**To:** design team
**Subject:** Kick-off, six-axis collaborative robot arm with screwdriving head

A rental firm that hires out automation by the month wants this arm for small assembly shops, where it will drive M3 screws all day beside people. Hirers knock the units about, cut the power in mid-move and send them back dirty. Plan for 1,000 a year.

- **Load and reach:** 5 kg at the tool flange, head included, at 886.5 mm from the shoulder axis to the last axis.
- **Motion:** at least 200°/s in every joint, and return to a screw hole within ±0.05 mm.
- **Range:** without the head, 300° each way in every joint but the elbow. With it, 80° each way at the base.
- **Screws:** steel, stainless or brass, taken one at a time from a feeder and tightened to 0.8 N m.
- **Power cut:** from rest the tool may sag 20 mm at full reach. A cut at full speed must not damage a joint.
- **People:** ISO 10218-1, no fence; the arm stops on contact.
- **Mass:** 30 kg at most with the head, for a two-person lift.
- **Environment:** indoors, IP54.
- **Interfaces:** our control box supplies 48 V and a CAN bus, with 200 W for ordinary work. The tool flange follows ISO 9409-1-50-4-M6. Existing benches have four M8 threads on a 148 mm circle, and offer 24 V and air at 6 bar.
- **Repair:** the depot gets a failed joint working again in half a day with hand tools, from a small stock of spares.
- **Cost:** €7,000 to build.

We are machinists and fitters. There is €120,000 for tooling, and six fitters to build the year's arms.

# The design

**What the shoulder must lift**

The worst case is the arm held out level. The payload alone asks 5 × 9.81 × 0.8865 = 43 N m of the shoulder. With the links' own weight I estimate 133 N m there, and 13 N m at the first wrist joint. These two numbers size the drives.

I split the reach into an upper arm of 408, a forearm of 376 and a wrist offset of 102.5 mm, which add up to 886.5. The elbow carries the forearm 121.5 mm to one side. With tubes of 86 and 75 mm, that leaves 41 mm between them when the arm folds.

Motors in the base with belts up the arm would make the links lighter. But the belts would have to cross every joint, and the depot would have to strip the arm to change one. I put motor, gear, brake and drive board into each joint, so that a joint comes off whole.

Six joints could mean one size or six. A large joint weighs about 5.1 kg and a small one 1.6, so three large ones in the wrist would add 10.5 kg and break the 30 kg limit. Six sizes would need six sets of tools and spares. I use two sizes, three of each.

**A gear without play**

At full reach, one arc minute of backlash moves the tool by 0.26 mm. A good planetary gear has about that, so it fails ±0.05 mm. I take strain wave units of 100:1, size 25 for the large joints and 14 for the wrist. They are bought with their crossed roller bearings, which saves us fitting and shimming.

The large motor gives 1.9 N m rated: 1.9 × 100 at 72% efficiency is 137 N m, and I rate the joint at 135. Limited to 24 A it gives 2.88 N m, or 207 N m at the output. That leaves 74 N m for acceleration over the level arm's weight. J1's output bearing carries about the same 133 N m as tilt, and 207 at J2's peak. Its limit is 210, which leaves next to nothing: the maker must clear this load, or the bearing must grow. The wrist joints are rated at 14 N m and peak at 34.

The large motor is rated at 700 W, so at 1.9 N m it turns at 368 rad/s, which is 211°/s at the joint. The wrist's 120 W at 0.3 N m gives 229°/s.

An absolute code ring sits on the output as well as an incremental one on the motor. At 19 bits, one step is 0.011 mm at full reach. Contact is sensed from motor current. Torque sensors would be finer, but six of them don't fit the price.

**Stopping without power**

Six ordinary spring-applied brakes would hold well, but at some 8 W each they take a quarter of the 200 W. I use a six-pointed star on each motor shaft and a pin that a spring lifts into its path. A solenoid holds the pin down with 0.8 W.

A rigid star would shock the gear when the pin catches it at speed, so it is clamped between dry linings and slips. In the large joint, 220 N on two faces at a mean radius of 15.75 mm, with friction of 0.3 to 0.45, slips at 2.1 to 3.1 N m. Through the gear that is 208 to 312 N m: just over the peak torque, and under the gear's momentary limit of 370.

**Seams that a spanner can open**

Screws in an outside flange would add at least two 7 mm heads to a 120 mm barrel, and lumps to catch a hand. Instead, at every seam but the upper arm's two, ten hexagon screws stand in the seat, and the mating flange has keyholes. It goes over the heads, turns 12°, and an open-ended spanner tightens them through the seam, which is 10 mm wide at the joints.

M4 screws at 3 N m pull with 3,750 N each. Ten of them at a radius of 49.5 mm hold 371 N m at a friction of 0.2. The wrist's M3 screws hold 132. The brakes can put 312 and 57 N m through them, so a sixth less pull or friction lets a large seam slip. The scatter of both has to be worked out. At a turning seam, a plastic ring and a rubber band then close the gap.

**Links and housings**

At 3,000 housings a year in each size, milling from solid wastes metal and machine hours, while pressure dies would take too much of the tooling money. Both housings are gravity die cast in A356, heat treated to T6 at the foundry and bored here. The elbow is cast the same way, on a sand core.

The arms are straight, so they need no die. They are drawn 6061 tube, 3 mm thick, bonded to turned ends. Dowels in notches clock the ends and keep the joint axes parallel. At the upper tube's turned-down end, 207 N m of bending gives 207,000 × 42.6 / 576,000 = 15 MPa beside the notches. At their roots it is up to three times that, 46 MPa, where 6061-T6 bears about 97 in fatigue.

The caps are moulded in PC-ABS and sit on foam, which takes up the cast rim. Lip seals and O-rings keep the gear's grease from brake and electronics.

**Wires that may twist a full turn**

With a drive board in every joint, four wires serve the whole arm: two for power and two for the bus. They run through a 7 mm bore in each output tube and are tied at both ends, so they twist only in between. Slip rings would allow endless turning, which nobody asked for, at a price in all six joints.

In the large joints the motor bridge loses 9 W. A gap pad and an aluminium block lead it into the housing at an estimated 1.9 K/W, a rise of 17 K over the housing. How warm the motor makes the housing itself is still to be worked out.

**The screwdriver beside the wrist**

In line under the flange, the screwdriver and its plug would put the nozzle tip some 350 mm below it. Beside the wrist, the tip is 170 mm below. The price is that the head can't pass round the wrist.

Letting the arm itself press the bit down would put its whole mass behind every screw. A rail and a 16 mm air cylinder feed the driver by 28 mm instead. At 2 bar it pushes with 40 N, which is 9 N m at J4. A shock absorber brakes the last 9 mm.

A magnetic bit won't hold stainless or brass screws, so the nozzle holds them by suction. Its mouth is 5.8 mm wide and springs back 5 mm at the work. The nozzle floats by 1 mm in its arm until the bit has centred it.

The head's plates are milled from flat bar and need no dies or moulds. Three air hoses and the driver's cable won't go through a 7 mm bore, so they are tied outside, with one loop on the bench and one behind the forearm.

**Building and repairing**

Each joint is built on the bench: stator and rotor first, then carrier, gear, output flange and tube, brake, encoders and board. All six follow the same order, so six fitters can work side by side. The arm then grows outward from the base, the wires are connected, the caps close and the head goes on last.

For a repair, the depot opens the caps, frees the wires, slides band and ring aside, takes out the locating screw, loosens the other ten and untwists the joint. At each end of the upper arm, ten socket screws are reached from outside along the tube.

**Check against the brief**

- **Reach:** met, 886.5 mm.
- **Payload:** to be tested. By my estimate J2 needs 133 of 135 N m and J4 needs 13 of 14, so nothing is left for a long hold in a warm shop. The gears reach full life only at 87 and 10 N m, so constant work at full stretch shortens it: the mean load over a day of screwdriving must be calculated before release. The head takes 2.2 of the 5 kg.
- **Speed:** met by the motors' ratings, 211°/s in J1 to J3 and 229°/s in the wrist. At 700 W each, the supply's 16 A feeds only one large joint at full load.
- **Repeatability:** to be tested.
- **Range, bare arm:** met in J1, J4, J5 and J6, turned singly from upright, with 360° each way. Missed at J2 on a bench: it has the same travel, but the arm meets the bench top first. Question to the buyer: is the swing above the bench enough there? The wires' life in torsion is to be tested. The elbow's joint is drawn with 175° each way and has no hard stop. The controller must hold it to 145°, since J4 can meet the shoulder from about 160° on, but that limit isn't in the model yet. At 145° J4's axis is 238 mm from J2's. The shoulder's cap takes up 97 mm of that and J4 itself 40, which leaves a hand 101 mm, where ISO 13854 asks for 100. J5 and J6 can still be turned closer to the shoulder, and near the elbow the tubes still close to less than that, so contact forces must be measured there too.
- **Range with the head:** met at the base, 90° each way from the pose drawn. J4 is held to ±60°, J5 to ±90°, and J6 to -135° and +45°. That is the cost of the driver's place and its outside leads.
- **Screws:** the driver gives 1 N m at peak and 0.5 continuously, so 0.8 is met for the moment of tightening. Suction on each kind of screw is to be tested.
- **Power cut:** sag missed by my sum, the cut at full speed to be tested. A star may turn 60° before it catches, 0.6° at the joint. J2, J3 and J4 together then sag 15 mm, plus the time the pin takes. Gear friction aside, J2's clutch then slips by 0.6 × 133 / (208 - 133) = 1.06°, another 16 mm. The large stars need more points; how many still let the pin catch at speed has to be worked out. The brake's lower slip limit barely clears the peak torque. At the upper one, 312 N m from J2 tilts J1's bearing past its 210, and J1's brake does nearly the same to J2's: the maker must clear that as a brief load, or the bearing must grow in all three large joints, so that they stay one size.
- **Contact and ISO 10218-1:** to be tested. At 211°/s and full reach the tool does 3.3 m/s, so near people the controller holds it to a speed set by contact forces, which are still to be measured. That slows the work.
- **Mass:** met, 26.2 kg by estimate.
- **IP54, knocks and 200 W:** to be tested.
- **Interfaces:** met, with the tool flange to its standard and four 8.5 mm holes on 148 mm. The base socket takes 48 V and CAN, and the head runs on the bench's 24 V and air.
- **Repair:** two kinds of joint cover all six. The half day is to be tested.
- **Cost and tooling:** not costed; the €7,000 and the €120,000 both need their sums before release. Two joint sizes, gravity dies, drawn tube and current sensing serve them.
- **Fitters:** to be tested. Six of them have about ten hours for each arm.

The model that follows has neither stars with more points nor larger output bearings, nor the elbow's limit. The stars, the bearings of J1 and J2, that limit, the gears' mean load, the costs and the speed near people hold up its release.

design.py (build123d, millimetres) builds the pieces and their assembly, and ends with product, the parts list, where each made piece names the folder of its shop programs. Its other words: bodies: what moves as one, the first standing still; joins: how the copies of a body hold; joints: a tree, each at 0 in the pose drawn; stops: copies that meet at the end of a range; couples: gears, screws, belts and cables; followers: pushed along until they touch; springs: their two ends; cables: drawn only; order: each copy with the way it comes from, and how far; show: about six seconds of the product at work; stands: false if it is held, hung or bolted down; mounted: what a wall, door or bench holds; yearly: how many are made in a year; spec: the ratings, loads, sizes and flows of such a product; drives: what moves each axis; tools: tool points with their payload; unit: two parts of one bought reducer or screw. Part 1 of 4:

FILE: design.py
"""Six-axis collaborative arm, 5 kg payload and 886.5 mm reach, with a screwdriving head."""
from functools import cache
from itertools import accumulate
from math import cos, hypot, radians, sin, tan
from types import SimpleNamespace as Sizes
from typing import NamedTuple

from build123d import *


# ---------------------------------------------------------------- skeleton and pose
SHOULDER_HEIGHT, SHOULDER_OFFSET = 122, 140.5
UPPER_ARM, ELBOW_OFFSET, FOREARM = 408, 121.5, 376
WRIST_OFFSET, FLANGE_OFFSET = 102.5, 94
TRAVEL, ELBOW_TRAVEL = 360, 175
SWING, LEAN, BEND, WRIST_TURN, HEAD_TURN = -132, 22, 134, -90, 113

# ---------------------------------------------------------------- fits and standard parts
SLIP, PILOT_PLAY, PRESS = 0.04, 0.12, 0.01  # on the diameter: a spigot or a bonded seat, a coupling's pilot, a ball bearing's ring
LEAD = 0.4  # lead-in chamfer
BOND, KEY_PLAY = 0.1, 0.05  # on the diameter of a link's bonded seat, and on the width of a notch that clocks
CORD, GLAND, GLAND_W = 1.5, 1.2, 2.1  # an O-ring, and the depth and width of its groove
PITCH = {2: 0.4, 2.5: 0.45, 3: 0.5, 4: 0.7, 5: 0.8, 6: 1, 8: 1, 10: 1, 12: 1, 15: 1, 20: 1.5, 22: 1}  # fine from M8 on
CLEAR = {2: 2.4, 2.5: 2.9, 3: 3.4, 4: 4.5, 5: 5.5, 6: 6.6}
CAP_HEAD = {2: 3.8, 2.5: 4.5, 3: 5.5, 4: 7, 5: 8.5, 6: 10, 8: 13}  # ISO 4762
HEX_KEY = {2: 1.5, 2.5: 2, 3: 2.5, 4: 3, 5: 4, 6: 5, 8: 6}
HEX_HEAD = {3: (5.5, 2), 4: (7, 2.8)}  # ISO 4017
HEAD_WASHER, WASHER_BORE = 0.5, {3: 3.2, 4: 4.3}  # ISO 7092, two diameters across
SUNK_HEAD = {2.5: 5.6, 3: 6.72}  # ISO 10642

# ---------------------------------------------------------------- joint modules
# A module's z is its axis, with the output toward -z and the cap toward +z; its side branch lies along +x.
RATIO = 100
BOARD_Z, BOARD = 19, 1.6  # the drive board, above the carrier's deck
LARGE = Sizes(
    name="Large", rated=135, peak=207, speed=223,
    barrel=60, r=58, blend=4, front=-60.5, nose=-66, branch=70,
    crease_side=-29, crease_far=-52, crease_near=-64,
    edge=45.2, slant=15, top=80, cap_wall=2.5, cap_round=6, bead=7,
    recess=6, pilot=55.5, bolt=4, bolt_r=49.5, bolt_length=14, keyhole=8.6, locator=3, locator_length=10,
    well_r=17, rib_ring=41, rib=3.5, well_floor=48, room_r=55.4,
    bearing_r=53, race_r=39, race_rear=-47.5, roller=3.5, tilt=210, bearing_bolt=4, bearing_bolts=12, bearing_bolt_r=48, bearing_bolt_length=25,
    spigot_r=20, flange_bolt=5, flange_bolt_r=31, flange_bolt_length=12,
    gear=25, cup_z=-47, cup_r=31, boss_r=21, boss=3, cup_bore=10, cup_bolt=6, cup_bolts=8, cup_bolt_r=15, cup_bolt_length=12, cup_dowels=4,
    spline_r=42.5, spline=10, spline_flange=3, web=-13, spline_bolt=3,
    ball="6805", journal=12.5, ball_r=18.5, ball_w=7, preload=80, stub=11, shaft_r=14, nut_flats=27, nut_r=16,
    track_r=14, seal_r=17.5, retainer_r=30, retainer_bolt_r=26, web_boss_r=23,
    stator_r=43, gap_r=31, winding=4.5, stack=18, phase_r=35, phase_pitch=4.2, phase_wire=2, phase_notch=16,
    phase_angle=28, phase_off=0, poles="UVTW", rows=2, pegs=[(23.4, -6.3), (23.4, 6.3)], lead_drop=51, lead_notch=48.3,  # T: the winding's thermistor
    header_mouth=30, header=(20, 18), motor_plug=(10.4, 18, 9.6), plug_nose=9.2, header_rows=(7.3, 12.8), header_hole=1.8,  # Molex Mini-Fit Jr
    carrier_z=30, deck=40, carrier_r=54.5, carrier_bore=16, carrier_bolt=4, carrier_bolt_r=49, carrier_bolt_length=14,
    pin_r=28, ring_r=16, plate_r=38, spacer_r=33, clip=1.2, groove=10.5,  # DIN 471 22 x 1.2
    clutch=0.9, clutch_free=1.55, clutch_sheet=0.6, clutch_force=220, clutch_r=20, disc_r=19,
    post_r=50, post_angles=(45, 135, 225, 315), post=33, board_r=53, riser=52, terminal_pitch=5.08, terminal_depth=5,
    edge_power=(39, -6), edge_bus=(39, -17), centre_power=(-24, 3), centre_bus=(-16, -9),
)
WRIST = Sizes(
    name="Wrist", rated=14, peak=34, speed=237,
    barrel=38.5, r=37.5, blend=3, front=-41.5, nose=-47, branch=51,
    crease_side=-23, crease_far=-35, crease_near=-43,
    edge=33, slant=13, top=62, cap_wall=2, cap_round=2.5, bead=5.5,
    recess=4.5, pilot=35.5, bolt=3, bolt_r=30.5, bolt_length=12, keyhole=6.8, locator=2.5, locator_length=8,
    well_r=10, rib_ring=25, rib=2.6, well_floor=30.5, room_r=34.6,
    bearing_r=33.5, race_r=23.5, race_rear=-33.5, roller=2.1, tilt=70, bearing_bolt=3, bearing_bolts=8, bearing_bolt_r=29.5, bearing_bolt_length=18,
    spigot_r=13, flange_bolt=3, flange_bolt_r=19, flange_bolt_length=10,
    gear=14, cup_z=-33, cup_r=17.8, boss_r=12.5, boss=2.4, cup_bore=5.5, cup_bolt=4, cup_bolts=6, cup_bolt_r=9, cup_bolt_length=8, cup_dowels=0,
    spline_r=25, spline=6, spline_flange=2.5, web=-9.5, spline_bolt=2.5,
    ball="6803", journal=8.5, ball_r=13, ball_w=5, preload=50, stub=7.5, shaft_r=9.75, nut_flats=19, nut_r=11.5,
    track_r=10, seal_r=13, retainer_r=22, retainer_bolt_r=18, web_boss_r=15.5,
    stator_r=26, gap_r=15.5, winding=3.5, stack=12, phase_r=16.5, phase_pitch=3, phase_wire=1.4, phase_notch=10,
    phase_angle=0, phase_off=12, poles="UVW", rows=1, pegs=[(10.3, 0)], lead_drop=29.5, lead_notch=28,
    header_mouth=15, header=(9.9, 12.6), motor_plug=(7.6, 9.9, 4.4), plug_nose=6.4, header_rows=(4.32,), header_hole=1,  # Molex Micro-Fit 3.0
    carrier_z=22, deck=29, carrier_r=34, carrier_bore=11.5, carrier_bolt=3, carrier_bolt_r=30, carrier_bolt_length=10,
    pin_r=20, ring_r=12, plate_r=29, spacer_r=23, clip=1, groove=7.15,  # DIN 471 15 x 1
    clutch=0.5, clutch_free=0.9, clutch_sheet=0.35, clutch_force=60, clutch_r=13, disc_r=12.5,
    post_r=30, post_angles=(60, 180, 300), post=28, board_r=33, riser=32.6, terminal_pitch=3.5, terminal_depth=4.5,
    edge_power=(22.5, -0.5), edge_bus=(22, -8.5), centre_power=(-20, 2), centre_bus=(-13, -7),
)
RETAINER, RETAINER_FLANGE, RETAINER_HUB, SEAL_W, BALL_SHOULDER = 5, 3, 2, 4, 1.5
NIP = 0.15  # left under the retainer's flange, so that its hub bears on the narrowest ring that the bearing's tolerance allows
for s in (LARGE, WRIST):
    s.seat = s.branch - s.recess  # floor of the side face
    s.plate = s.recess + 0.5  # thickness of a keyhole plate
    s.face = s.front - 10 - s.recess  # face of the output flange, beyond a seam of 10
    s.race_z = s.nose - 0.5  # face of the output bearing's inner ring
    s.rim = s.edge + 2  # the cap's bead laps the housing by 2
    s.spigot_z = s.carrier_z - 2
    s.cam_z = s.web - s.spline - 0.5  # front of the wave generator
    s.cam_seat = s.web - 1
    s.journal_z = s.cam_seat + 0.5  # the shaft's step stays clear of the wave generator, which bears on the seal sleeve
    s.web_face = s.web + RETAINER_FLANGE + NIP
    s.ball_z = s.web + RETAINER  # front of the rotor's fixed bearing
    s.ball_seat = s.ball_z + s.ball_w
    s.bearing_seat = s.race_rear + s.spline_flange
    s.board_top = s.deck + BOARD_Z + BOARD
    s.socket_r = s.board_r - 7  # mouths of the sockets under the board's edge

COUPLING_ANGLES = [side * a for side in (1, -1) for a in range(30, 180, 30)]  # from the locating screw
FLANGE_ANGLES = [quarter + a for quarter in range(0, 360, 90) for a in (30, 60)]
TWIST = 12  # from a keyhole's slot to its eye
BAND, BAND_FREE, BAND_GRIP, SLIDING_RING = 4.5, 5.2, 0.4, 5.5
LIP, LIP_LENGTH, LIP_LEAN, LIP_PRELOAD = 0.9, 2.5, 1.4, 0.35  # of the band in a turning seam
CAST_DRAFT, CAP_DRAFT = 1.5, 1.2
RIM_BEAD, RIM_BEAD_W = 0.8, 2.5
GASKET, GASKET_SQUEEZED = 3, 2  # closed-cell foam, which takes up the cast rim
FACET_FROM, FACET_ANGLE = 26, 15
CAP_GROOVE_ROWS, CAP_GROOVE_PITCH, CAP_GROOVE, CAP_GROOVE_DEPTH = range(2, 7), 7.5, 3, 0.6  # on each side of a plain strip
WEB_REAR = -1
FLAT = 0.7  # drives the wave generator and the clutch washers
SHAFT_BORE = 5.5
NUT, NUT_HEX, NUT_GRIP, TUBE_SEAL_R, TUBE_SEAL = 9.7, 4.5, 3.5, 7, 3
FLANGE_SPIGOT = 4.5
GEAR_WALL, GEAR_RIM, GEAR_LAP, GEAR_PILOT, GEAR_PLAY, TRACK_LAND = 2, 1, 1.5, 3, 0.2, 2.5
SUNK_SCREW = 8  # length of the countersunk screws in gear and retainer
SLOTS, POLES = 18, 16
ROTOR_HUB, ROTOR_RIM, ROTOR_WEB = 3, 6, 4  # walls of the large motor's rotor
CARRIER_ANGLES, SPACER_ANGLES, PLATE_DOWEL_ANGLES = (90, 210, 330), (75, 195, 315), (215, 345)
BRAKE_ANGLE, BRAKE_SOCKET_ANGLE, READER_ANGLE = 135, 98, 255
# Heights above the carrier's deck, the same in both sizes
STAR_Z, STAR, WASHER, LINING, CLUTCH_RECESS, WAVE = 0.5, 1.5, 1, 0.5, 1.5, 0.7
OUTPUT_RING_Z, ENCODER_RING, RING_HUB, RING_SCREW, RING_SCREW_LENGTH = 14, 4.5, 2.8, 2, 4
PLATE_Z, PLATE, TUBE_END = 11, 2, 18.5
PIN_D, PIN, PIN_BORE, PIN_STROKE, STAR_POINTS, STAR_OVERLAP = 7, 7.5, 7.5, 2, 6, 2
SPRING_D, SPRING_POCKET, SPRING_WIRE, SPRING_FITTED, SPRING_FREE = 4.2, 4.5, 0.3, 6.5, 13
SOLENOID_D, SOLENOID_EARS, SOLENOID_FROM, SOLENOID_TO, ARMATURE_R = 13, 9, 4, 15.5, 2.75
READER, READER_SCREWS, READER_HOLE, READER_GAP = (7, 14, 4.5), 5, 2.1, 0.5
SOCKET_OFF, SOCKET_DROP, LEAD_TURN = 6, 1.6, 4.5
HEADER_WALL, PEG, LATCH_AT, LATCH_W, LATCH_RAMP = 0.8, 3, 3.5, 3.4, 1.2  # of the motor's connector
ENCODER_PLUG, BRAKE_PLUG = (2, 7, 2.8), (2, 4.2, 3)  # what stands out of the socket
TUBE_R, TUBE_BORE, TUBE_STUB = 5, 3.5, 4.5
DISC_R, DISC, DISC_HUB_R, DISC_HUB, DISC_BOLT_R = 13, 3, 7, 8, 9.3
BUSH_R, BUSH_SOCKET, BUSH_FLANGE_R, BUSH_FLANGE, BUSH_NECK_R, BUSH_BORE, BUSH = 5.5, BOARD, 6.4, 1, 3.2, 2.1, 3.5
WIRE_TIE_W, WIRE_TIE, WIRE_TIE_BITE = 1.8, 0.8, 0.2
FET, FET_AT, FET_PITCH = (6, 5, 0.8), 31.5, 6  # the large bridge's six transistors, in a row under the board
PAD_W, PAD, PAD_SQUEEZED = 7, 1.5, 1.2
HEAT_FROM, HEAT_TO, HEAT_W, HEAT_H = FET_AT - PAD_W / 2, 43, 6 * FET_PITCH, BOARD_Z - FET[2] - PAD_SQUEEZED
HEAT_SCREWS, HEAT_SCREW = (39, 13), 20
WIRE_NOTCH = 12
TUBE_BEARING = Sizes(journal=TUBE_R, ball_r=7.5, ball_w=3, flange_r=8.25, flange=0.5)  # F6700
DOWEL, DOWEL_LENGTH, PLATE_DOWEL, DOWEL_SLOT = 3, 8, 20, 1

# ---------------------------------------------------------------- base, links and tool end
BASE_R, BASE_FLANGE, BASE_NECK, BASE_BOLT_R, BASE_HOLE, BASE_DOWEL, BASE_DOWEL_OFF = 85, 22, 60, 74, 8.5, 6, 10
BASE_ROOM, BASE_FLOOR, BASE_SCREW = 44, 4, 35
BOSS_W, BOSS_TOP, BOSS_FACE, BOSS_FILLET, SOCKET_Z = 36, 42, 83, 8.5, 22
BASE_SEAT = SHOULDER_HEIGHT + LARGE.face
UPPER_R, UPPER_WALL = 43, 3
UPPER_SEAT_R, CONE_BORE, CONE_KEY_R = 42.6, 37, 40.8
CONE, CONE_SHOULDER, CONE_BLEND, CONE_TIP_R, CONE_FLOOR, CONE_GRIP = 34.5, 17, 12, 47.5, 10.5, 17.5
UPPER_TUBE = UPPER_ARM - 2 * (LARGE.seat + CONE_FLOOR)
ELBOW_RIM, ELBOW_COLLAR, ELBOW_FULLNESS = 66, 9, 2.1
ELBOW_WALL, ELBOW_MOUTHS, ELBOW_FLANGES = 4, (44, 26), (14, 12)
ELBOW_RISE = ELBOW_OFFSET + LARGE.face + LARGE.recess
ELBOW_SEAT = ELBOW_RIM - WRIST.recess
FOREARM_WALL, ADAPTER, ADAPTER_NECK, ADAPTER_GAP, ADAPTER_BORE, ADAPTER_WEB = 3, 31, 26.5, 3.3, 17, 10
FOREARM_SEAT_R, KEYWAY_R, KEYWAY = 35, 36.2, 5
ADAPTER_COLLAR = WRIST.recess + BAND
FOREARM_TUBE = FOREARM - WRIST.seat - ELBOW_SEAT - 2 * ADAPTER_COLLAR
# Tool end, from the flange's face: ISO 9409-1-50-4-M6
ISO_BOLT_R, ISO_SPIGOT_R, ISO_SPIGOT, ISO_RECESS_R, ISO_RECESS, ISO_DOWEL = 25, 31.5, 7, 15.75, 8, 6
TOOL_BODY, TOOL_RING_BORE, PORT_Z, PORT_END = 32.5, 23, 25, 47
TOOL_ROOM, TOOL_LEDGE, TOOL_SUMP_R, TOOL_SUMP, TOOL_BOARD_R, TOOL_BOARD_BOLT_R = 27, 16, 19.5, 12.5, 26.3, 22.8
TOOL_BOARD_ANGLES = (75, 180, 285)
TOOL_POWER, TOOL_BUS, TOOL_IO = (0, 6), (-9, -4.5), (18, 0)
TOOL_RING_BOLT_R, TOOL_RING_ANGLES = 31.5, range(15, 360, 30)
TOOL_SEAT = FLANGE_OFFSET + WRIST.face

# ---------------------------------------------------------------- screwdriving head, from the flange's face
HEAD_PLATE, HEAD_PLATE_R, HEAD_SPIGOT = 12, 34, 3
HEAD_SPIGOT_R = ISO_RECESS_R - PILOT_PLAY / 2  # with room for the dowel's place to scatter
BACK_X, BACK, BACK_W, BACK_HALF = 57, 10, 50, 82
RAIL_X = BACK_X + BACK
RAIL_W, RAIL_H, RAIL_FROM, RAIL_TO, RAIL_PITCH = 12, 8, -72, 70, 25  # MGN12
BLOCK_W, BLOCK_H, BLOCK_L, BLOCK_BOLTS, BLOCK_Z = 27, 13, 45, 20, -21  # MGN12H
SADDLE_X, SADDLE, SADDLE_W, SADDLE_FROM = RAIL_X + BLOCK_H, 10, 36, -44
SHELF_Z, SHELF, SHELF_SCREWS, SHELF_DOWELS, NOSE_SCREW = 2, 8, 14, 6, 16
SPINDLE_X, DRIVER_W, DRIVER_CORNER, DRIVER, DRIVER_END, DRIVER_BOLTS, DRIVER_NOSE = 125, 62, 9, 127, 5, 32, 26
DRIVER_PLUG = (10, -12)
ARM, ARM_W, ARM_R = 10, 44, 13
ARM_Z = -BACK_HALF
NOZZLE_THREAD, NOZZLE_R, NOZZLE_TIP_R, NOZZLE_NECK, NOZZLE_BODY, NOZZLE, NOZZLE_PORT = 12, 8.5, 4, 15, 53, 88, 9
NOZZLE_FLOAT, NOZZLE_THROAT, NOZZLE_ROOF, NOZZLE_BORE, NOZZLE_GUIDE = 1, 6.5, 4, 10, 29
NOZZLE_MOUTH = 5.8  # takes the head of an ISO 7045 M3 screw
SLEEVE_TOP, SLEEVE_LAND, SLEEVE_TRAVEL, SLEEVE_SCREW = 31, 3, 5, 3
SLEEVE_SPRING_D, SLEEVE_SPRING_WIRE, SLEEVE_SPRING_FREE = 9, 0.7, 37
BIT, BIT_SHANK, BIT_LENGTH, BIT_REACH, BIT_BUSH_R, BIT_BUSH = 4, 6, 66, 3, 4, 10
CYLINDER_AT, CYLINDER_R, CYLINDER, CYLINDER_PLATE = (82, 40), 9, 88, 10
CYLINDER_SCREWS, CYLINDER_STUD, CYLINDER_TURN, ROD_STUD = 7, 16, -55, 15  # the return port looks past the screwdriver, away from the wrist
AIR_THREAD, AIR_STUD, AIR_FITTING, AIR_VALVE = 5, 3, 14, 30
BUFFER_AT, BUFFER_TIP, BUFFER_CAP_D, BUFFER_CAP, BUFFER_FLATS, BUFFER_HEX = (88, 27), -53, 10.5, 9, 14, 4
BUFFER_THREAD, BUFFER, BUFFER_STROKE, BUFFER_ROD, BUFFER_PISTON = 12, 50, 10, 3, (8, 5)  # a shock absorber of size 1210
FEED = SADDLE_FROM - ARM_Z - ARM  # the buffer meets the nozzle arm and brakes the last 9; the saddle seats 1 before the buffer would bottom
TIE_W, TIE, LOOM_R = 4.8, 1.2, 7
UPPER_TIE, FOREARM_TIES = 134, (140, 276)
VALVE_AT, VALVE_RISE, VALVE_LANE = 340, 52, 9  # the two valves in the hoses, over the forearm
BENCH_LOOP, WRIST_LOOP, LOOP_R, LOOP_TURN = 130, 170, 38, 24  # how far the leads' two service loops stand out, and their bends
STATION_LIMITS = {"J1": [-90, 90], "J4": [-60, 60], "J5": [-90, 90], "J6": [-135, 45]}


# ================================================================ features
class Holes(NamedTuple):
    """Equal holes in a face, whose normal points out of the metal."""
    name: str
    face: Plane
    points: list
    d: float
    depth: float
    kind: str = "drill"  # or tap, or ream
    through: bool = False
    counterbore: tuple = None  # diameter and depth
    countersink: float = 0
    pointed: bool = False  # it ends in the cone of a 118 degree drill

    @property
    def drilled(self):
        """Diameter and depth of the drill."""
        if self.kind == "tap":
            return self.d - PITCH[self.d], self.depth + (0 if self.through else 1.5 * PITCH[self.d] + 0.2)
        if self.kind == "ream":
            return round(self.d - 0.2, 1), self.depth + (0 if self.through else 0.6)
        return self.d, self.depth


def polar(r, angles):
    return [(r * cos(radians(a)), r * sin(radians(a))) for a in angles]


def circle_of(r, count, first=0):
    return polar(r, [first + 360 * k / count for k in range(count)])


def turned(point, angle):
    return tuple(Vector(*point).rotate(Axis.Z, angle))[:2]


def square_of(side, x=0, y=0):
    return [(x + i * side / 2, y + j * side / 2) for i, j in ((1, 1), (-1, 1), (-1, -1), (1, -1))]


def up(z):
    return Plane.XY.offset(z)


def down(z):
    """A face that looks down; its y runs against the piece's."""
    return Plane((0, 0, z), (1, 0, 0), (0, 0, -1))


def east(x):
    """A face that looks along +x, with the piece's y and z."""
    return Plane.YZ.offset(x)


def west(x):
    """A face that looks along -x; its x runs against the piece's y."""
    return Plane((x, 0, 0), (0, -1, 0), (-1, 0, 0))


def sunk(d):
    """Counterbore for a socket screw."""
    return CAP_HEAD[d] + 0.5, d + 0.3


def tap_depth(d, length, grip):
    return round(length - grip + 1.5 * PITCH[d] + 0.1, 1)


def chamfered(*corners):
    """An outline whose corners (r, z) may carry a chamfer as a third number."""
    points = []
    for k, corner in enumerate(corners):
        here = Vector(*corner[:2])
        neighbours = (corners[k - 1], corners[(k + 1) % len(corners)]) if len(corner) == 3 else ()
        points += [tuple(here + (Vector(*n[:2]) - here).normalized() * corner[2])[:2] for n in neighbours] or [corner]
    return points


def spin(profile, mode=Mode.ADD, on=Plane.XY):
    """Revolves an (r, z) outline about the normal of a plane."""
    with BuildSketch(Plane(on.origin, on.x_dir, -on.y_dir)) as section:
        Polygon(*profile, align=None)
    return revolve(section.sketch, Axis(on.origin, on.z_dir), mode=mode)


def ring(inner, outer, z0, z1):
    return [(inner, z0), (outer, z0), (outer, z1), (inner, z1)]


def cut_groove(r, z0, z1):
    spin(ring(r, 2 * r, z0, z1), Mode.SUBTRACT)


def block(x0, x1, y0, y1, z0, z1, mode=Mode.ADD):
    with Locations((x0, y0, z0)):
        Box(x1 - x0, y1 - y0, z1 - z0, align=Align.MIN, mode=mode)


def hexagon(flats, z0, z1, mode=Mode.ADD):
    with BuildSketch(up(z0)) as section:
        RegularPolygon(flats / 2, 6, major_radius=False)
    extrude(section.sketch, z1 - z0, mode=mode)


def drill(*patterns):
    """Cuts patterns of holes; threads are plain, at their major diameter."""
    for h in patterns:
        r, (pilot, deep) = h.d / 2, h.drilled
        mouth = [(r, 0)]
        if h.counterbore:
            mouth = [(h.counterbore[0] / 2, 0), (h.counterbore[0] / 2, -h.counterbore[1]), (r, -h.counterbore[1])]
        if h.countersink:
            mouth = [(h.countersink / 2, 0), (r, r - h.countersink / 2)]
        foot = [(pilot / 2, -h.depth), (pilot / 2, -deep)] if deep > h.depth else []
        cutter = spin([(0, 0), *mouth, (r, -h.depth), *foot, (0, -deep - 0.3 * pilot * h.pointed)], Mode.PRIVATE)
        with Locations(h.face), Locations(*h.points):
            add(cutter, mode=Mode.SUBTRACT)


def threads(*patterns):
    return [{"male": False, "d": h.d, "pitch": PITCH[h.d], "from": list(h.face.from_local_coords((*p, 0))), "to": list(h.face.from_local_coords((*p, -h.depth)))}
            for h in patterns if h.kind == "tap" for p in h.points]


def heads(h):
    """Where the screws of a pattern bear."""
    return [Location(h.face) * Pos(*p, -h.counterbore[1] if h.counterbore else 0) for p in h.points]


def round_piece(profile, *patterns):
    with BuildPart() as piece:
        spin(profile)
        drill(*patterns)
    return piece.part


# ================================================================ the coupling between modules
# A seat is the floor of a recess with ten screws; its x points to the locating screw.
def coupling_holes(s, seat):
    return Holes("coupling threads", seat, polar(s.bolt_r, COUPLING_ANGLES), s.bolt, tap_depth(s.bolt, s.bolt_length, s.plate), "tap")


def notch_size(s):
    """Width of the locating notch, and its floor above the seat."""
    return s.locator + KEY_PLAY, 0.6


def cut_notch(s, seat):
    width, floor = notch_size(s)
    with Locations(seat):
        block(s.pilot - 2, s.r + 4, -width / 2, width / 2, floor, s.recess + 1, Mode.SUBTRACT)


def cut_seat(s, seat):
    spin([(0, 0), (s.pilot, 0), (s.pilot, s.recess - LEAD), (s.pilot + LEAD, s.recess), (0, s.recess)], Mode.SUBTRACT, seat)
    cut_notch(s, seat)
    drill(coupling_holes(s, seat))


def cut_keyholes(s, z):
    with BuildSketch(up(z)) as keyholes:
        for a in COUPLING_ANGLES:
            SlotArc(Edge.make_circle(s.bolt_r, start_angle=a, end_angle=a + TWIST), CLEAR[s.bolt])
            with Locations(*polar(s.bolt_r, [a + TWIST])):
                Circle(s.keyhole / 2)
    extrude(keyholes.sketch, s.plate, mode=Mode.SUBTRACT)


def locator_hole(s, z):
    return Holes("locating thread", east(s.pilot), [(0, z + s.recess / 2)], s.locator, tap_depth(s.locator, s.locator_length, s.r - s.pilot), "tap")


# ================================================================ housing and cap
def side_seat(s):
    return Plane((s.seat, 0, 0), (0, 0, 1), (1, 0, 0))


def slanted(s, z):
    """The cap's edge rises toward the branch."""
    return Plane(Pos(0, 0, z) * Rot(0, -s.slant, 0))


def rim_bead(s):
    """The barrel swells to meet the cap's edge."""
    with BuildPart() as bead:
        with Locations(Pos(0, 0, s.edge) * Rot(0, 0, 180)):
            Cylinder(s.barrel + RIM_BEAD, s.barrel)
        split(bisect_by=slanted(s, s.edge - RIM_BEAD_W), keep=Keep.TOP)
        fillet(bead.faces().filter_by(GeomType.PLANE).sort_by(Axis.Z)[0].edges(), 2 * RIM_BEAD)
        split(bisect_by=slanted(s, s.edge - 0.5), keep=Keep.BOTTOM)
    return bead.part


def housing_skin(s, beyond=0):
    """Barrel and branch, blended, and stepped down to the front along a saddle-shaped crease. All three ends run long."""
    low = (s.crease_far + s.crease_near) / 2
    rise = s.crease_side - low
    saddle_r = (s.barrel ** 2 + rise ** 2) / (2 * rise)
    tilt = Vector(2 * s.barrel, 0, s.crease_near - s.crease_far).get_angle(Vector(1, 0, 0))
    with BuildPart() as relief:
        spin(ring(s.r, 2 * s.barrel, s.nose - beyond - 1, s.crease_side + 3))
        with Locations(Pos(0, 0, low) * Rot(0, tilt, 0) * Pos(0, 0, saddle_r) * Rot(0, -90, 0)):
            Cylinder(saddle_r, 6 * s.barrel, mode=Mode.SUBTRACT)
    with BuildPart() as skin:
        with Locations(Pos(0, 0, s.nose - beyond) * Rot(0, 0, 180)):
            Cylinder(s.barrel, s.top - s.nose + 2 * beyond, align=(Align.CENTER, Align.CENTER, Align.MIN))
        with Locations(Rot(0, 90, 0)):
            Cylinder(s.r, s.branch + beyond, align=(Align.CENTER, Align.CENTER, Align.MIN))
        fillet([e for e in skin.edges() if e.geom_type not in (GeomType.LINE, GeomType.CIRCLE)], s.blend)
        add(relief.part, mode=Mode.SUBTRACT)
        if s is WRIST:
            add(rim_bead(s))
    return skin.part


def sector(inner, outer, half_angle, rib, corner, hub=0):
    """The room between two radial ribs, about the x axis; with a hub it opens into the centre."""
    apex = rib / 2 / sin(radians(half_angle))
    with BuildSketch() as room:
        Circle(outer)
        Polygon((apex, 0), *[(apex + x, y) for x, y in polar(2 * outer, (-half_angle, half_angle))], align=None, mode=Mode.INTERSECT)
        Circle(hub or inner, mode=Mode.ADD if hub else Mode.SUBTRACT)
        fillet([v for v in room.vertices() if abs(v.Y) > 0.1], corner)
    return room.sketch


def side_pockets(s, above):
    """The rooms between the ribs of the side face, which end on the barrel, and the deeper well that the wires run in."""
    mouth = Location(side_seat(s).offset(above)) * Rot(180, 0, 0)
    with BuildPart() as pockets:
        rows = ((sector(s.well_r + s.rib, s.rib_ring, 15, s.rib, s.rib / 2), range(45, 330, 30)),
                (sector(s.rib_ring + s.rib, s.pilot - 1.4, 15, 2 * s.bolt + 1, s.rib * 0.6), range(15, 360, 30)))
        for outline, angles in rows:
            pocket = extrude(outline, 0.65 * s.seat + above, taper=CAST_DRAFT, mode=Mode.PRIVATE)
            with Locations(*[mouth * Rot(0, 0, a) for a in angles]):
                add(pocket)
        Cylinder(s.barrel - 0.3, 4 * s.barrel, rotation=(0, 0, 180), mode=Mode.SUBTRACT)
        add(mouth * extrude(sector(0, s.rib_ring, 30, s.rib, s.rib / 2, s.well_r), s.seat + above - s.well_floor, taper=CAST_DRAFT, mode=Mode.PRIVATE))
    return pockets.part


def front_bores(s):
    """Radius and floor of the output bearing's room, the gear's room, its pilot, the retainer's seat, the rotor bearing's and the shoulder behind it."""
    return [(s.bearing_r + GEAR_PLAY / 2, s.bearing_seat), (s.spline_r + 1, s.cam_z - GEAR_PILOT), (s.spline_r, s.web_face),
            (s.ball_r + RETAINER_HUB, s.ball_z + 2 * NIP), (s.ball_r, s.ball_seat), (s.ball_r - BALL_SHOULDER, s.ball_seat + BALL_SHOULDER)]


def rear_bores(s):
    """Radius and floor of the carrier's seat, the stator's and the winding's room."""
    return [(s.room_r, s.carrier_z), (s.stator_r, s.winding), (s.stator_r - 1, WEB_REAR)]


def outer_race_holes(s):
    """Through the output bearing's outer ring and the circular spline's flange."""
    return Holes("bearing screws", down(s.nose + 0.5), circle_of(s.bearing_bolt_r, s.bearing_bolts, 180 / s.bearing_bolts),
                 CLEAR[s.bearing_bolt], s.bearing_seat - s.nose - 0.5, through=True, counterbore=sunk(s.bearing_bolt))


def spline_holes(s):
    return Holes("spline screws", up(s.bearing_seat), circle_of(s.bearing_bolt_r, 4), CLEAR[s.spline_bolt], s.spline_flange, through=True, countersink=SUNK_HEAD[s.spline_bolt])


def housing_holes(s):
    race, carrier = outer_race_holes(s), carrier_holes(s)[0]
    return [Holes("bearing threads", down(s.bearing_seat), race.points, s.bearing_bolt, tap_depth(s.bearing_bolt, s.bearing_bolt_length, race.depth - race.counterbore[1]), "tap"),
            Holes("retainer threads", down(s.web_face), retainer_holes(s).points, 2.5, WEB_REAR - s.web_face, "tap", True),
            Holes("carrier threads", up(s.carrier_z), carrier.points, s.carrier_bolt, tap_depth(s.carrier_bolt, s.carrier_bolt_length, carrier.depth - carrier.counterbore[1]), "tap")]


def mouth(r, z, inward):
    """The lead-in of a bore that runs from z along inward, in rising order."""
    return [(r + LEAD, z), (r, z + inward * LEAD)][::inward]


def housing(s):
    (bearing, room, pilot, hub, ball, shoulder), (back, coils, winding) = front_bores(s), rear_bores(s)
    bore = [(0, s.nose), *mouth(bearing[0], s.nose, 1), bearing, (room[0], bearing[1]), room, *mouth(pilot[0], room[1], 1), pilot, *mouth(hub[0], pilot[1], 1), hub,
            *mouth(ball[0], hub[1], 1), ball, (shoulder[0], ball[1]), shoulder, (s.web_boss_r, shoulder[1]), (s.web_boss_r, winding[1]),
            winding, (winding[0], coils[1]), coils, *mouth(coils[0], back[1], -1), back,
            (s.room_r + (s.top - s.carrier_z) * tan(radians(CAST_DRAFT)), s.top), (0, s.top)]
    with BuildPart() as piece:
        add(housing_skin(s))
        add(side_pockets(s, 1), mode=Mode.SUBTRACT)
        split(bisect_by=slanted(s, s.rim), keep=Keep.BOTTOM)
        spin(ring(s.pilot, s.branch, s.nose, s.front), Mode.SUBTRACT)  # the nose that carries band and sliding ring
        spin(bore, Mode.SUBTRACT)
        cut_seat(s, side_seat(s))
        drill(*housing_holes(s))
    return piece.part


def cap_body(s, wall):
    """The cap's outer form, or with a wall the room under it."""
    foot, top = s.edge - s.barrel * tan(radians(s.slant)) - 3, s.top - wall
    r = s.barrel - 0.2 - wall
    floor = s.deck + s.post + s.cap_wall - wall
    with BuildPart() as body:
        spin([(0, foot), (r, foot), (r - (top - foot) * tan(radians(CAP_DRAFT)), top), (0, top)])
        fillet(body.edges().filter_by(GeomType.CIRCLE).sort_by(Axis.Z)[-1], max(s.cap_round - wall, 1))
        if s is WRIST:
            for side in (1, -1):
                split(bisect_by=Plane(Pos(0, side * FACET_FROM, top) * Rot(-side * FACET_ANGLE, 0, 0)), keep=Keep.BOTTOM)
        with BuildSketch(up(floor)):  # a notch for each screw head
            with Locations(*[Rot(0, 0, a) * Pos(s.post_r + 8, 0) for a in s.post_angles]):
                SlotCenterToCenter(16, CAP_HEAD[3] + 1.5 + 2 * wall)
        extrude(amount=10, taper=-3, mode=Mode.SUBTRACT)
    return body.part


def cap_outside(s):
    lean = tan(radians(0.6)) * 25
    with BuildPart() as outside:
        spin([(0, s.edge - 25), (s.barrel + 1.7 + lean, s.edge - 25), (s.barrel + 1.7 - lean, s.edge + 25), (0, s.edge + 25)])  # bead
        split(bisect_by=slanted(s, s.edge + s.bead), keep=Keep.BOTTOM)
        fillet(outside.faces().filter_by(GeomType.PLANE).sort_by(Axis.Z)[-1].edges(), 1.5)
        add(cap_body(s, 0))
        split(bisect_by=slanted(s, s.edge), keep=Keep.TOP)
        if s is LARGE:
            with BuildSketch(up(s.top - CAP_GROOVE_DEPTH)):
                for x in (side * row * CAP_GROOVE_PITCH for side in (1, -1) for row in CAP_GROOVE_ROWS):
                    beside_screw = any(abs(x - px) < 7 for px, _ in polar(s.post_r, s.post_angles))
                    with Locations((x, 0)):
                        SlotOverall(2 * ((s.post_r - 6 * beside_screw) ** 2 - x ** 2) ** 0.5, CAP_GROOVE, rotation=90)
            extrude(amount=1, taper=-15, mode=Mode.SUBTRACT)
    return outside.part


def cap_inside(s):
    lean = tan(radians(0.6)) * 25
    with BuildPart() as inside:
        spin([(0, s.edge - 25), (s.barrel + 0.35 + lean, s.edge - 25), (s.barrel + 0.35 - lean, s.edge + 25), (0, s.edge + 25)])  # laps the barrel
        split(bisect_by=slanted(s, s.rim).offset(GASKET_SQUEEZED), keep=Keep.BOTTOM)
        add(cap_body(s, s.cap_wall))
    return inside.part


def cap_holes(s):
    return Holes("cap screws", up(s.deck + s.post + s.cap_wall), polar(s.post_r, s.post_angles), CLEAR[3], s.cap_wall, through=True)


def cap(s):
    with BuildPart() as piece:
        add(cap_outside(s))
        add(cap_inside(s), mode=Mode.SUBTRACT)
        drill(cap_holes(s))
    return piece.part


def gasket_axes(s):
    """Half axes of the gasket's outer and inner edge."""
    return [(r / cos(radians(s.slant)), r) for r in (s.barrel - 0.1, s.barrel - 3.3)]


def gasket(s):
    outer, inner = gasket_axes(s)
    with BuildPart() as piece:
        with BuildSketch():
            Ellipse(*outer)
            Ellipse(*inner, mode=Mode.SUBTRACT)
        extrude(amount=GASKET)
    return piece.part


def band_profile(s):
    """About the middle of its room, with the lip free. Bent back, the lip holds the sliding ring on the next link's rim with about 20 N, 15 in the wrist."""
    inner, outer, tip = s.pilot - BAND_GRIP, s.r + 0.2, -BAND / 2 - LIP_PRELOAD
    root = tip + LIP_LENGTH
    return chamfered((inner, root), (outer - LIP, root), (outer - LIP, root - LIP / 2), (outer - LIP_LEAN - 0.7, tip + 0.6), (outer - LIP_LEAN, tip),
                     (outer, root - LIP), (outer, BAND / 2, LEAD), (inner, BAND / 2))


def forearm_band_profile():
    """At its free width. It is squeezed between two faces that do not move."""
    inner, outer, half = WRIST.pilot - BAND_GRIP, WRIST.r + 0.2, BAND_FREE / 2
    return chamfered((inner, -half), (outer, -half, LEAD), (outer, half, LEAD), (inner, half))


def sliding_ring_profile(s):
    """It tapers both ways from its middle, for the mould."""
    middle, inner = SLIDING_RING / 2, s.pilot + 0.15
    return [(inner + 0.05, 0), (s.r - 0.05, 0), (s.r, middle), (s.r - 0.05, SLIDING_RING), (inner + 0.05, SLIDING_RING), (inner, middle)]


# ================================================================ the output side of a joint
def flange_profile(s):
    pilot, spigot, back = s.pilot - PILOT_PLAY / 2, s.spigot_r - SLIP / 2, s.face + s.plate
    return chamfered((DISC_R, s.face, LEAD), (pilot, s.face, LEAD), (pilot, back), (s.race_r, back), (s.race_r, s.race_z, LEAD), (spigot, s.race_z),
                     (spigot, s.race_z + FLANGE_SPIGOT, LEAD), (DISC_HUB_R, s.race_z + FLANGE_SPIGOT), (DISC_HUB_R, s.face + DISC, LEAD), (DISC_R, s.face + DISC))


def gland(bore, z):
    """Root radius and both flanks of the groove for an O-ring that seals in this bore."""
    return bore - GLAND, z - GLAND_W / 2, z + GLAND_W / 2


def flange_gland(s):
    return gland(s.spigot_r, s.race_z + FLANGE_SPIGOT / 2)


def disc_gland():
    return gland(DISC_HUB_R, (DISC + DISC_HUB) / 2)


def flange_holes(s):
    thick = s.race_z - s.face
    return [Holes("flange screws", down(s.face), polar(s.flange_bolt_r, FLANGE_ANGLES), CLEAR[s.flange_bolt], thick, through=True, counterbore=sunk(s.flange_bolt)),
            Holes("dowel hole", down(s.face), [(-s.flange_bolt_r, 0)], DOWEL + PILOT_PLAY, thick, "ream", True),  # the spigot centres, the dowel only clocks
            Holes("tube flange threads", down(s.face + DISC), disc_holes().points, 2.5, tap_depth(2.5, 8, DISC), "tap"),
            locator_hole(s, s.face)]


def output_flange(s):
    with BuildPart() as piece:
        spin(flange_profile(s))
        cut_groove(*flange_gland(s))
        cut_keyholes(s, s.face)
        drill(*flange_holes(s))
    return piece.part


def disc_profile():
    r, hub = DISC_R - SLIP / 2, DISC_HUB_R - PILOT_PLAY / 2
    return chamfered((TUBE_STUB, 0), (r, 0), (r, DISC, LEAD), (hub, DISC), (hub, DISC_HUB, LEAD), (TUBE_STUB, DISC_HUB))


def disc_holes():
    return Holes("countersunk holes", down(0), circle_of(DISC_BOLT_R, 4, 45), CLEAR[2.5], DISC, through=True, countersink=SUNK_HEAD[2.5])


def tube_profile(s):
    r, stub, front, rear = TUBE_R - 0.005, TUBE_STUB - SLIP / 2, s.face - BUSH_SOCKET, s.deck + TUBE_END
    seat = TUBE_STUB - 0.005  # for the code ring
    return chamfered((TUBE_BORE, front), (stub, front, 0.3), (stub, s.face + DISC_HUB), (r, s.face + DISC_HUB),
                     (r, s.deck + OUTPUT_RING_Z, 0.3), (seat, s.deck + OUTPUT_RING_Z), (seat, rear, 0.3), (TUBE_BORE, rear))


def output_tube(s):
    return round_piece(tube_profile(s))


def wire_bush_profile():
    """Its socket, under z = 0, goes over the tube's front end or into the board's hole. A tie squeezes its neck on the wires."""
    return chamfered((TUBE_STUB + 0.05, -BUSH_SOCKET), (BUSH_R - 0.05, -BUSH_SOCKET, 0.3), (BUSH_R, 0), (BUSH_FLANGE_R, 0), (BUSH_FLANGE_R - 0.05, BUSH_FLANGE, 0.3),
                     (BUSH_NECK_R + 0.05, BUSH_FLANGE), (BUSH_NECK_R - 0.05, BUSH), (BUSH_BORE + 0.05, BUSH, 0.3), (BUSH_BORE, LEAD), (BUSH_BORE + LEAD, 0), (TUBE_STUB, 0))


# ================================================================ the motor side of a joint
def clutch_stack(s):
    """Undersides of the lower washer, its lining, the star, the upper lining, its washer, the disc spring, the circlip and the motor's code ring."""
    return list(accumulate((WASHER, LINING, STAR, LINING, WASHER, s.clutch, s.clip), initial=s.deck + STAR_Z - LINING - WASHER))


def shaft_profile(s):
    seat, journal, stub, stack = s.shaft_r - SLIP / 2, s.journal + PRESS / 2, s.stub - 0.01, clutch_stack(s)
    front, shoulder, rear = s.cam_z - NUT_GRIP, stack[0], stack[-1] + ENCODER_RING
    return chamfered((SHAFT_BORE, front), (stub, front, 0.7), (stub, s.journal_z), (journal, s.journal_z, LEAD), (journal, s.ball_seat),
                     (seat, s.ball_seat), (seat, s.ball_seat + 1), (s.shaft_r + 1, s.ball_seat + 1), (s.shaft_r + 1, s.winding - 0.5), (seat, s.winding - 0.5),
                     (seat, s.spigot_z, 0.3), (journal, s.spigot_z), (journal, shoulder, 0.3), (stub, shoulder), (stub, rear, LEAD), (SHAFT_BORE, rear))


def shaft_groove(s):
    clip, above = clutch_stack(s)[-2:]
    return s.groove, clip - 0.1, above


def rotor_shaft(s):
    with BuildPart() as piece:
        spin(shaft_profile(s))
        cut_groove(*shaft_groove(s))
        for z0, z1 in ((s.face, s.journal_z), (clutch_stack(s)[0], s.top)):
            block(s.stub - FLAT, s.shaft_r, -s.shaft_r, s.shaft_r, z0, z1, Mode.SUBTRACT)
    return piece.part


def retainer_profile(s):
    """Its hub clamps the fixed bearing's outer ring on the housing's shoulder, and holds the lip seal."""
    hub, ledge, back = s.ball_r + RETAINER_HUB - PILOT_PLAY / 2, s.ball_r - BALL_SHOULDER, s.web + RETAINER_FLANGE
    return chamfered((s.seal_r, s.web, LEAD), (s.retainer_r, s.web), (s.retainer_r, back, 0.3), (hub, back), (hub, s.ball_z, LEAD),
                     (ledge, s.ball_z), (ledge, s.web + SEAL_W), (s.seal_r, s.web + SEAL_W))


def retainer_holes(s):
    return Holes("retainer screws", down(s.web), circle_of(s.retainer_bolt_r, 4), CLEAR[2.5], RETAINER_FLANGE, through=True, countersink=SUNK_HEAD[2.5])


def bearing_retainer(s):
    return round_piece(retainer_profile(s), retainer_holes(s))


def seal_sleeve_profile(s, stock=0):
    """The lip seal's hard track. Through it the cam nut clamps the fixed bearing's inner ring on the shaft's shoulder."""
    bore, track, front, rear = s.journal + PILOT_PLAY / 4 - stock, s.track_r + stock, s.cam_seat - stock, s.ball_z + stock
    return chamfered((bore, front), (track, front, LEAD + 2 * stock), (track, rear, 0.2 + 2 * stock), (bore, rear, 0.3 + 2 * stock))


def nut_thread(s):
    return Holes("thread", up(0), [(0, 0)], round(2 * s.stub), NUT_GRIP + 1.5, "tap")


def nut_profile(s):
    """It clamps the wave generator at z = 0, and carries the seal that runs on the output tube."""
    core, depth = nut_thread(s).drilled
    step = [(TUBE_SEAL_R, -depth), (core / 2, -depth)] * (core / 2 > TUBE_SEAL_R)
    return chamfered((core / 2, 0, 0.7), (s.nut_r, 0, LEAD), (s.nut_r, -NUT), (TUBE_SEAL_R, -NUT, LEAD), *step)


def nut_hexagon(s):
    with BuildSketch(up(-NUT)) as outline:
        RegularPolygon(s.nut_flats / 2, 6, major_radius=False)
    return outline.sketch


def cam_nut(s):
    with BuildPart() as piece:
        spin(nut_profile(s))
        with BuildSketch(up(-NUT)):
            Circle(s.nut_r + 1)
            RegularPolygon(s.nut_flats / 2, 6, major_radius=False, mode=Mode.SUBTRACT)
        extrude(amount=NUT_HEX, mode=Mode.SUBTRACT)
        drill(nut_thread(s))
    return piece.part


def carrier_profile(s):
    spigot, floor = s.stator_r - SLIP / 2, s.spigot_z + s.ball_w + WAVE
    return chamfered((s.ball_r, s.spigot_z, LEAD), (spigot, s.spigot_z, LEAD), (spigot, s.carrier_z), (s.carrier_r, s.carrier_z, LEAD),
                     (s.carrier_r, s.deck, LEAD), (s.clutch_r + 1, s.deck), (s.clutch_r + 1, s.deck - CLUTCH_RECESS), (s.carrier_bore, s.deck - CLUTCH_RECESS), (s.carrier_bore, floor), (s.ball_r, floor))


def motor_way(s):
    """The motor's leads, plug and header lie along its x."""
    return Rot(0, 0, s.phase_angle) * Pos(0, s.phase_off)


def on_motor_way(s, along, across=0):
    return turned((along, across + s.phase_off), s.phase_angle)


def plug_height(s):
    """Of the motor plug's middle. It lies on top of the board, clear of the housing's rim, and is pushed in from the edge."""
    return s.board_top + 0.2 + s.motor_plug[2] / 2


def pole_lanes(s):
    return {pole: (k - (len(s.poles) - 1) / 2) * s.phase_pitch for k, pole in enumerate(s.poles)}


def fet_lanes():
    """Low and high side of U, of V and of W."""
    return [(k - 2.5) * FET_PITCH for k in range(6)]


def heat_block_outline():
    with BuildSketch() as outline:
        with Locations((HEAT_FROM, 0)):
            RectangleRounded(HEAT_TO - HEAT_FROM, HEAT_W, 0.5, align=(Align.MIN, Align.CENTER))
    return outline.sketch


def heat_block_holes():
    x, y = HEAT_SCREWS
    return Holes("block screws", up(HEAT_H), [(x, y), (x, -y)], CLEAR[3], HEAT_H, through=True, counterbore=sunk(3))


def make_heat_block():
    """It stands on thermal paste, across the carrier's notch. Gap pad, block and carrier lead the bridge's 9 W at 16 A into the housing at 1.9 K/W"""
    with BuildPart() as piece:
        extrude(heat_block_outline(), HEAT_H)
        drill(heat_block_holes())
    return piece.part


def carrier_holes(s):
    deck, rim = up(s.deck), s.deck - s.carrier_z
    cooling = Holes("heat block threads", deck, [on_motor_way(s, *p) for p in heat_block_holes().points], 3, tap_depth(3, HEAT_SCREW, HEAT_H - sunk(3)[1]), "tap")
    return [Holes("carrier screws", deck, polar(s.carrier_bolt_r, CARRIER_ANGLES), CLEAR[s.carrier_bolt], rim, through=True, counterbore=sunk(s.carrier_bolt)),
            Holes("post threads", deck, polar(s.post_r, s.post_angles), 3, rim, "tap", True),
            Holes("spacer threads", deck, polar(s.spacer_r, SPACER_ANGLES), 2.5, s.deck - s.spigot_z, "tap", True),
            Holes("dowel holes", deck, polar(s.spacer_r, PLATE_DOWEL_ANGLES), DOWEL, PLATE_DOWEL - PLATE_Z - PLATE, "ream"), *[cooling] * (s is LARGE)]


def wire_notch(s):
    return s.riser - 2.5 + WIRE_NOTCH / 2, 0


def carrier(s):
    with BuildPart() as piece:
        spin(carrier_profile(s))
        drill(*carrier_holes(s), Holes("brake pin bore", up(s.deck), polar(s.pin_r, [BRAKE_ANGLE]), PIN_D, PIN_BORE))
        with BuildSketch(up(s.spigot_z)):
            with Locations(motor_way(s) * Pos(s.carrier_r, 0)):
                SlotCenterToCenter(2 * (s.carrier_r - s.phase_r), s.phase_notch)  # open to the rim, so that the motor's leads go in with their plug on
            with Locations(wire_notch(s)):
                Circle(WIRE_NOTCH / 2)
        extrude(amount=s.deck - s.spigot_z, mode=Mode.SUBTRACT)
    return piece.part


def brake_star(s):
    """Its bore is round: it slips between its washers if the pin catches it at speed."""
    tip, root = s.pin_r - PIN_D / 2 + STAR_OVERLAP, s.clutch_r + 0.5
    with BuildPart() as piece:
        with BuildSketch() as outline:
            Circle(root)
            with PolarLocations(tip / 2, STAR_POINTS, BRAKE_ANGLE + 180 / STAR_POINTS):
                RectangleRounded(tip, 4, 0.8)
            fillet([v for v in outline.vertices() if abs(hypot(v.X, v.Y) - root) < 0.01], 2)
            Circle(s.stub + 0.1, mode=Mode.SUBTRACT)
        extrude(amount=STAR)
    return piece.part


def clutch_washer(s):
    """Keyed to the shaft by its flat."""
    with BuildPart() as piece:
        with BuildSketch():
            Circle(s.clutch_r)
            Circle(s.stub + 0.1, mode=Mode.SUBTRACT)
            with Locations((s.stub - FLAT + 0.1, 0)):
                Rectangle(2 * FLAT, s.stub, align=(Align.MIN, Align.CENTER))
        extrude(amount=WASHER)
    return piece.part


def pin_profile():
    r, pocket = PIN_D / 2 - 0.06, SPRING_POCKET / 2
    return chamfered((pocket, 0), (r, 0, 0.3), (r, PIN, 0.3), (0, PIN), (0, SPRING_FITTED), (pocket, SPRING_FITTED))


def reader_place(s):
    return Rot(0, 0, READER_ANGLE) * Pos(s.ring_r + READER_GAP, 0)


def reader_holes():
    return [(READER[0] / 2, side * READER_SCREWS) for side in (1, -1)]

def sockets(s):
    """Mouths of the sockets for the motor's reader, the output's reader and the brake, above the deck. They hang under the board and face outward, along their x."""
    return [Rot(0, 0, angle) * Pos(s.socket_r, y, BOARD_Z - SOCKET_DROP) for angle, y in ((READER_ANGLE, -SOCKET_OFF), (READER_ANGLE, SOCKET_OFF), (BRAKE_SOCKET_ANGLE, 0))]


def plate_holes(s):
    return [Holes("solenoid threads", up(PLATE), [turned((s.pin_r, side * SOLENOID_EARS), BRAKE_ANGLE) for side in (1, -1)], 2, PLATE, "tap", True),
            Holes("reader holes", up(PLATE), [tuple((reader_place(s) * Pos(*p)).position)[:2] for p in reader_holes()], READER_HOLE, PLATE, through=True),
            Holes("dowel hole", up(PLATE), polar(s.spacer_r, PLATE_DOWEL_ANGLES[:1]), DOWEL + SLIP, PLATE, "ream", True),
            Holes("bearing seat", up(PLATE), [(0, 0)], 2 * TUBE_BEARING.ball_r - PRESS, PLATE, "ream", True)]


def plate_slot(s):
    """For the second dowel. It points at the first, so that their distance may scatter."""
    first, second = [Vector(p) for p in polar(s.spacer_r, PLATE_DOWEL_ANGLES)]
    with BuildSketch() as slot:
        SlotCenterPoint(second, second + (first - second).normalized() * DOWEL_SLOT / 2, DOWEL + SLIP)
    return slot.sketch


def plate_outline(s):
    with BuildSketch() as outline:
        Circle(s.plate_r)
        if s is LARGE:
            with Locations(motor_way(s) * Pos(HEAT_FROM - 1, 0)):
                RectangleRounded(20, HEAT_W + 2, 2, align=(Align.MIN, Align.CENTER), mode=Mode.SUBTRACT)  # clears the heat block
        openings = ((polar(s.post_r, s.post_angles), 8), (polar(s.spacer_r, SPACER_ANGLES), CLEAR[2.5]), (polar(s.pin_r, [BRAKE_ANGLE]), SOLENOID_D + 0.4))
        for points, d in openings:
            with Locations(*points):
                Circle(d / 2, mode=Mode.SUBTRACT)
    return outline.sketch


def encoder_plate(s):
    with BuildPart() as piece:
        extrude(plate_outline(s), PLATE)
        drill(*plate_holes(s))
        extrude(plate_slot(s), PLATE, mode=Mode.SUBTRACT)
    return piece.part


def board_outline(s):
    with BuildSketch() as outline:
        Circle(s.board_r)
        Circle(BUSH_R + BOND / 2, mode=Mode.SUBTRACT)
        with Locations(*[Rot(0, 0, a) * Pos(s.post_r + 3, 0) for a in s.post_angles]):
            SlotCenterToCenter(6, 7.5, mode=Mode.SUBTRACT)
        with Locations((s.riser + 2.5, s.edge_power[1])):
            RectangleRounded(10, 12, 1.5, mode=Mode.SUBTRACT)  # the wires come up here
        with Locations(motor_way(s) * Pos(s.lead_notch + 5, 0)):
            RectangleRounded(10, s.phase_notch + 10, 1.5, mode=Mode.SUBTRACT)  # and the motor's leads here
        with Locations(*polar(s.pin_r, [BRAKE_ANGLE])):
            Circle(1.5, mode=Mode.SUBTRACT)  # the brake is freed by hand through this
    return outline.sketch


def board_holes(s):
    return Holes("board screws", up(BOARD), polar(s.spacer_r, SPACER_ANGLES), 2.7, BOARD, through=True)


def header_holes(s):
    """The motor header's pegs, and its rows of pins behind them."""
    pins = [on_motor_way(s, s.pegs[0][0] - row, y) for row in s.header_rows for y in pole_lanes(s).values()]
    return [Holes("header pegs", up(BOARD), [on_motor_way(s, *peg) for peg in s.pegs], PEG, BOARD, through=True), Holes("header pins", up(BOARD), pins, s.header_hole, BOARD, through=True)]


def drive_board(s):
    with BuildPart() as piece:
        extrude(board_outline(s), BOARD)
        drill(board_holes(s), *header_holes(s))
    return piece.part


# ================================================================ base, links and tool end
def base_profile(neck_from=BASE_FLANGE):
    rim = BASE_SEAT + LARGE.recess
    return chamfered((0, 0), (BASE_R, 0, 0.8), (BASE_R, neck_from), (BASE_NECK, neck_from), (BASE_NECK, rim, 0.8), (LARGE.pilot, rim, LEAD),
                     (LARGE.pilot, BASE_SEAT), (BASE_ROOM, BASE_SEAT, LEAD), (BASE_ROOM, BASE_FLOOR), (0, BASE_FLOOR))


def base_neck():
    """The neck with the connector's boss, seen from above."""
    with BuildSketch() as outline:
        Circle(BASE_NECK)
        Rectangle(BASE_R + 10, BOSS_W, align=(Align.MIN, Align.CENTER))
        fillet([v for v in outline.vertices() if 0 < v.X < BASE_NECK], BOSS_FILLET)
    return outline.sketch


def base_holes():
    across = (BASE_BOLT_R ** 2 - BASE_DOWEL_OFF ** 2) ** 0.5
    return [Holes("mounting holes", up(BASE_FLANGE), circle_of(BASE_BOLT_R, 4, 45), BASE_HOLE, BASE_FLANGE, through=True),
            Holes("dowel holes", up(BASE_FLANGE), [(BASE_DOWEL_OFF, across), (BASE_DOWEL_OFF, -across)], BASE_DOWEL, BASE_FLANGE, "ream", True),
            coupling_holes(LARGE, up(BASE_SEAT)),
            Holes("wire way", east(BOSS_FACE), [(0, SOCKET_Z)], 20 - PITCH[20], BOSS_FACE - BASE_ROOM + 2, through=True),
            Holes("socket thread", east(BOSS_FACE), [(0, SOCKET_Z)], 20, 15, "tap")]


def make_base():
    with BuildPart() as piece:
        extrude(up(1) * base_neck(), BOSS_TOP - 1)
        spin(ring(0, BASE_NECK - 1, 0, BOSS_TOP), Mode.SUBTRACT)
        spin(base_profile())
        split(bisect_by=east(BOSS_FACE), keep=Keep.BOTTOM)
        cut_notch(LARGE, up(BASE_SEAT))
        drill(*base_holes())
    return piece.part


def cone_profile():
    pilot, socket, bore = LARGE.pilot - PILOT_PLAY / 2, UPPER_SEAT_R + BOND / 2, CONE_BORE
    return chamfered((bore, 0, LEAD), (pilot, 0, LEAD), (pilot, LARGE.recess + 0.2), (LARGE.r, LARGE.recess + 0.2, LEAD), (LARGE.r, CONE_SHOULDER),
                     (CONE_TIP_R, CONE, 1), (socket, CONE, LEAD), (socket, CONE_FLOOR), (bore, CONE_FLOOR))


def cone_holes():
    return [Holes("cone screws", up(CONE), polar(LARGE.bolt_r, COUPLING_ANGLES), CLEAR[LARGE.bolt], CONE, through=True, counterbore=(sunk(LARGE.bolt)[0], CONE - CONE_GRIP)),
            Holes("dowel hole", up(CONE_FLOOR), [(-CONE_KEY_R, 0)], DOWEL, DOWEL_LENGTH / 2, "ream", pointed=True),
            locator_hole(LARGE, 0)]


def make_upper_arm_cone():
    with BuildPart() as piece:
        spin(cone_profile())
        fillet(piece.edges().filter_by(GeomType.CIRCLE).filter_by_position(Axis.Z, CONE_SHOULDER - 1, CONE_SHOULDER + 1), CONE_BLEND)
        drill(*cone_holes())
    return piece.part


def upper_tube_profile():
    """Both ends are turned to size for the cones."""
    seat, far = CONE - CONE_FLOOR + 0.2, UPPER_TUBE - CONE + CONE_FLOOR - 0.2
    return chamfered((UPPER_R - UPPER_WALL, 0), (UPPER_SEAT_R, 0, LEAD), (UPPER_SEAT_R, seat), (UPPER_R, seat), (UPPER_R, far), (UPPER_SEAT_R, far),
                     (UPPER_SEAT_R, UPPER_TUBE, LEAD), (UPPER_R - UPPER_WALL, UPPER_TUBE))


def make_upper_arm_tube():
    """Two notches in line take the cones' dowels, which makes J2 and J3 parallel."""
    with BuildPart() as piece:
        spin(upper_tube_profile())
        with BuildSketch(east(-UPPER_R)):
            with Locations((0, 0), (0, UPPER_TUBE)):
                SlotCenterToCenter(DOWEL_LENGTH, DOWEL + KEY_PLAY, rotation=90)
        extrude(amount=2 * UPPER_WALL, mode=Mode.SUBTRACT)
    return piece.part


def elbow_seats():
    """The large seat, toward J3, and the small one, toward the forearm."""
    return down(LARGE.recess), Plane((ELBOW_SEAT, 0, ELBOW_RISE), (0, 0, 1), (1, 0, 0))


def elbow_bend(wall):
    """Round sections that fan out from the throat and shrink from the large joint's size to the forearm's."""
    throat = ELBOW_RISE - WRIST.r - ELBOW_COLLAR
    with BuildPart() as bend:
        for c, n in polar(1, range(0, 91, 15)):
            inner = Vector(LARGE.r + throat * (1 - c), 0, ELBOW_COLLAR + throat * n)
            full = (abs(c) ** ELBOW_FULLNESS + n ** ELBOW_FULLNESS) ** (-1 / ELBOW_FULLNESS)
            radius = Vector(-LARGE.r * c, 0, WRIST.r * n) * full
            with BuildSketch(Plane(inner + radius, -radius, (radius.Z, 0, -radius.X))):
                Circle(radius.length - wall)
        loft()
    return bend.part


def elbow_skin():
    throat = ELBOW_RISE - WRIST.r - ELBOW_COLLAR
    with BuildPart() as skin:
        add(elbow_bend(0))
        spin(ring(0, LARGE.r, 0, ELBOW_COLLAR))
        spin(ring(0, WRIST.r, LARGE.r + throat, ELBOW_RIM), on=Plane((0, 0, ELBOW_RISE), (0, 0, -1), (1, 0, 0)))
    return skin.part
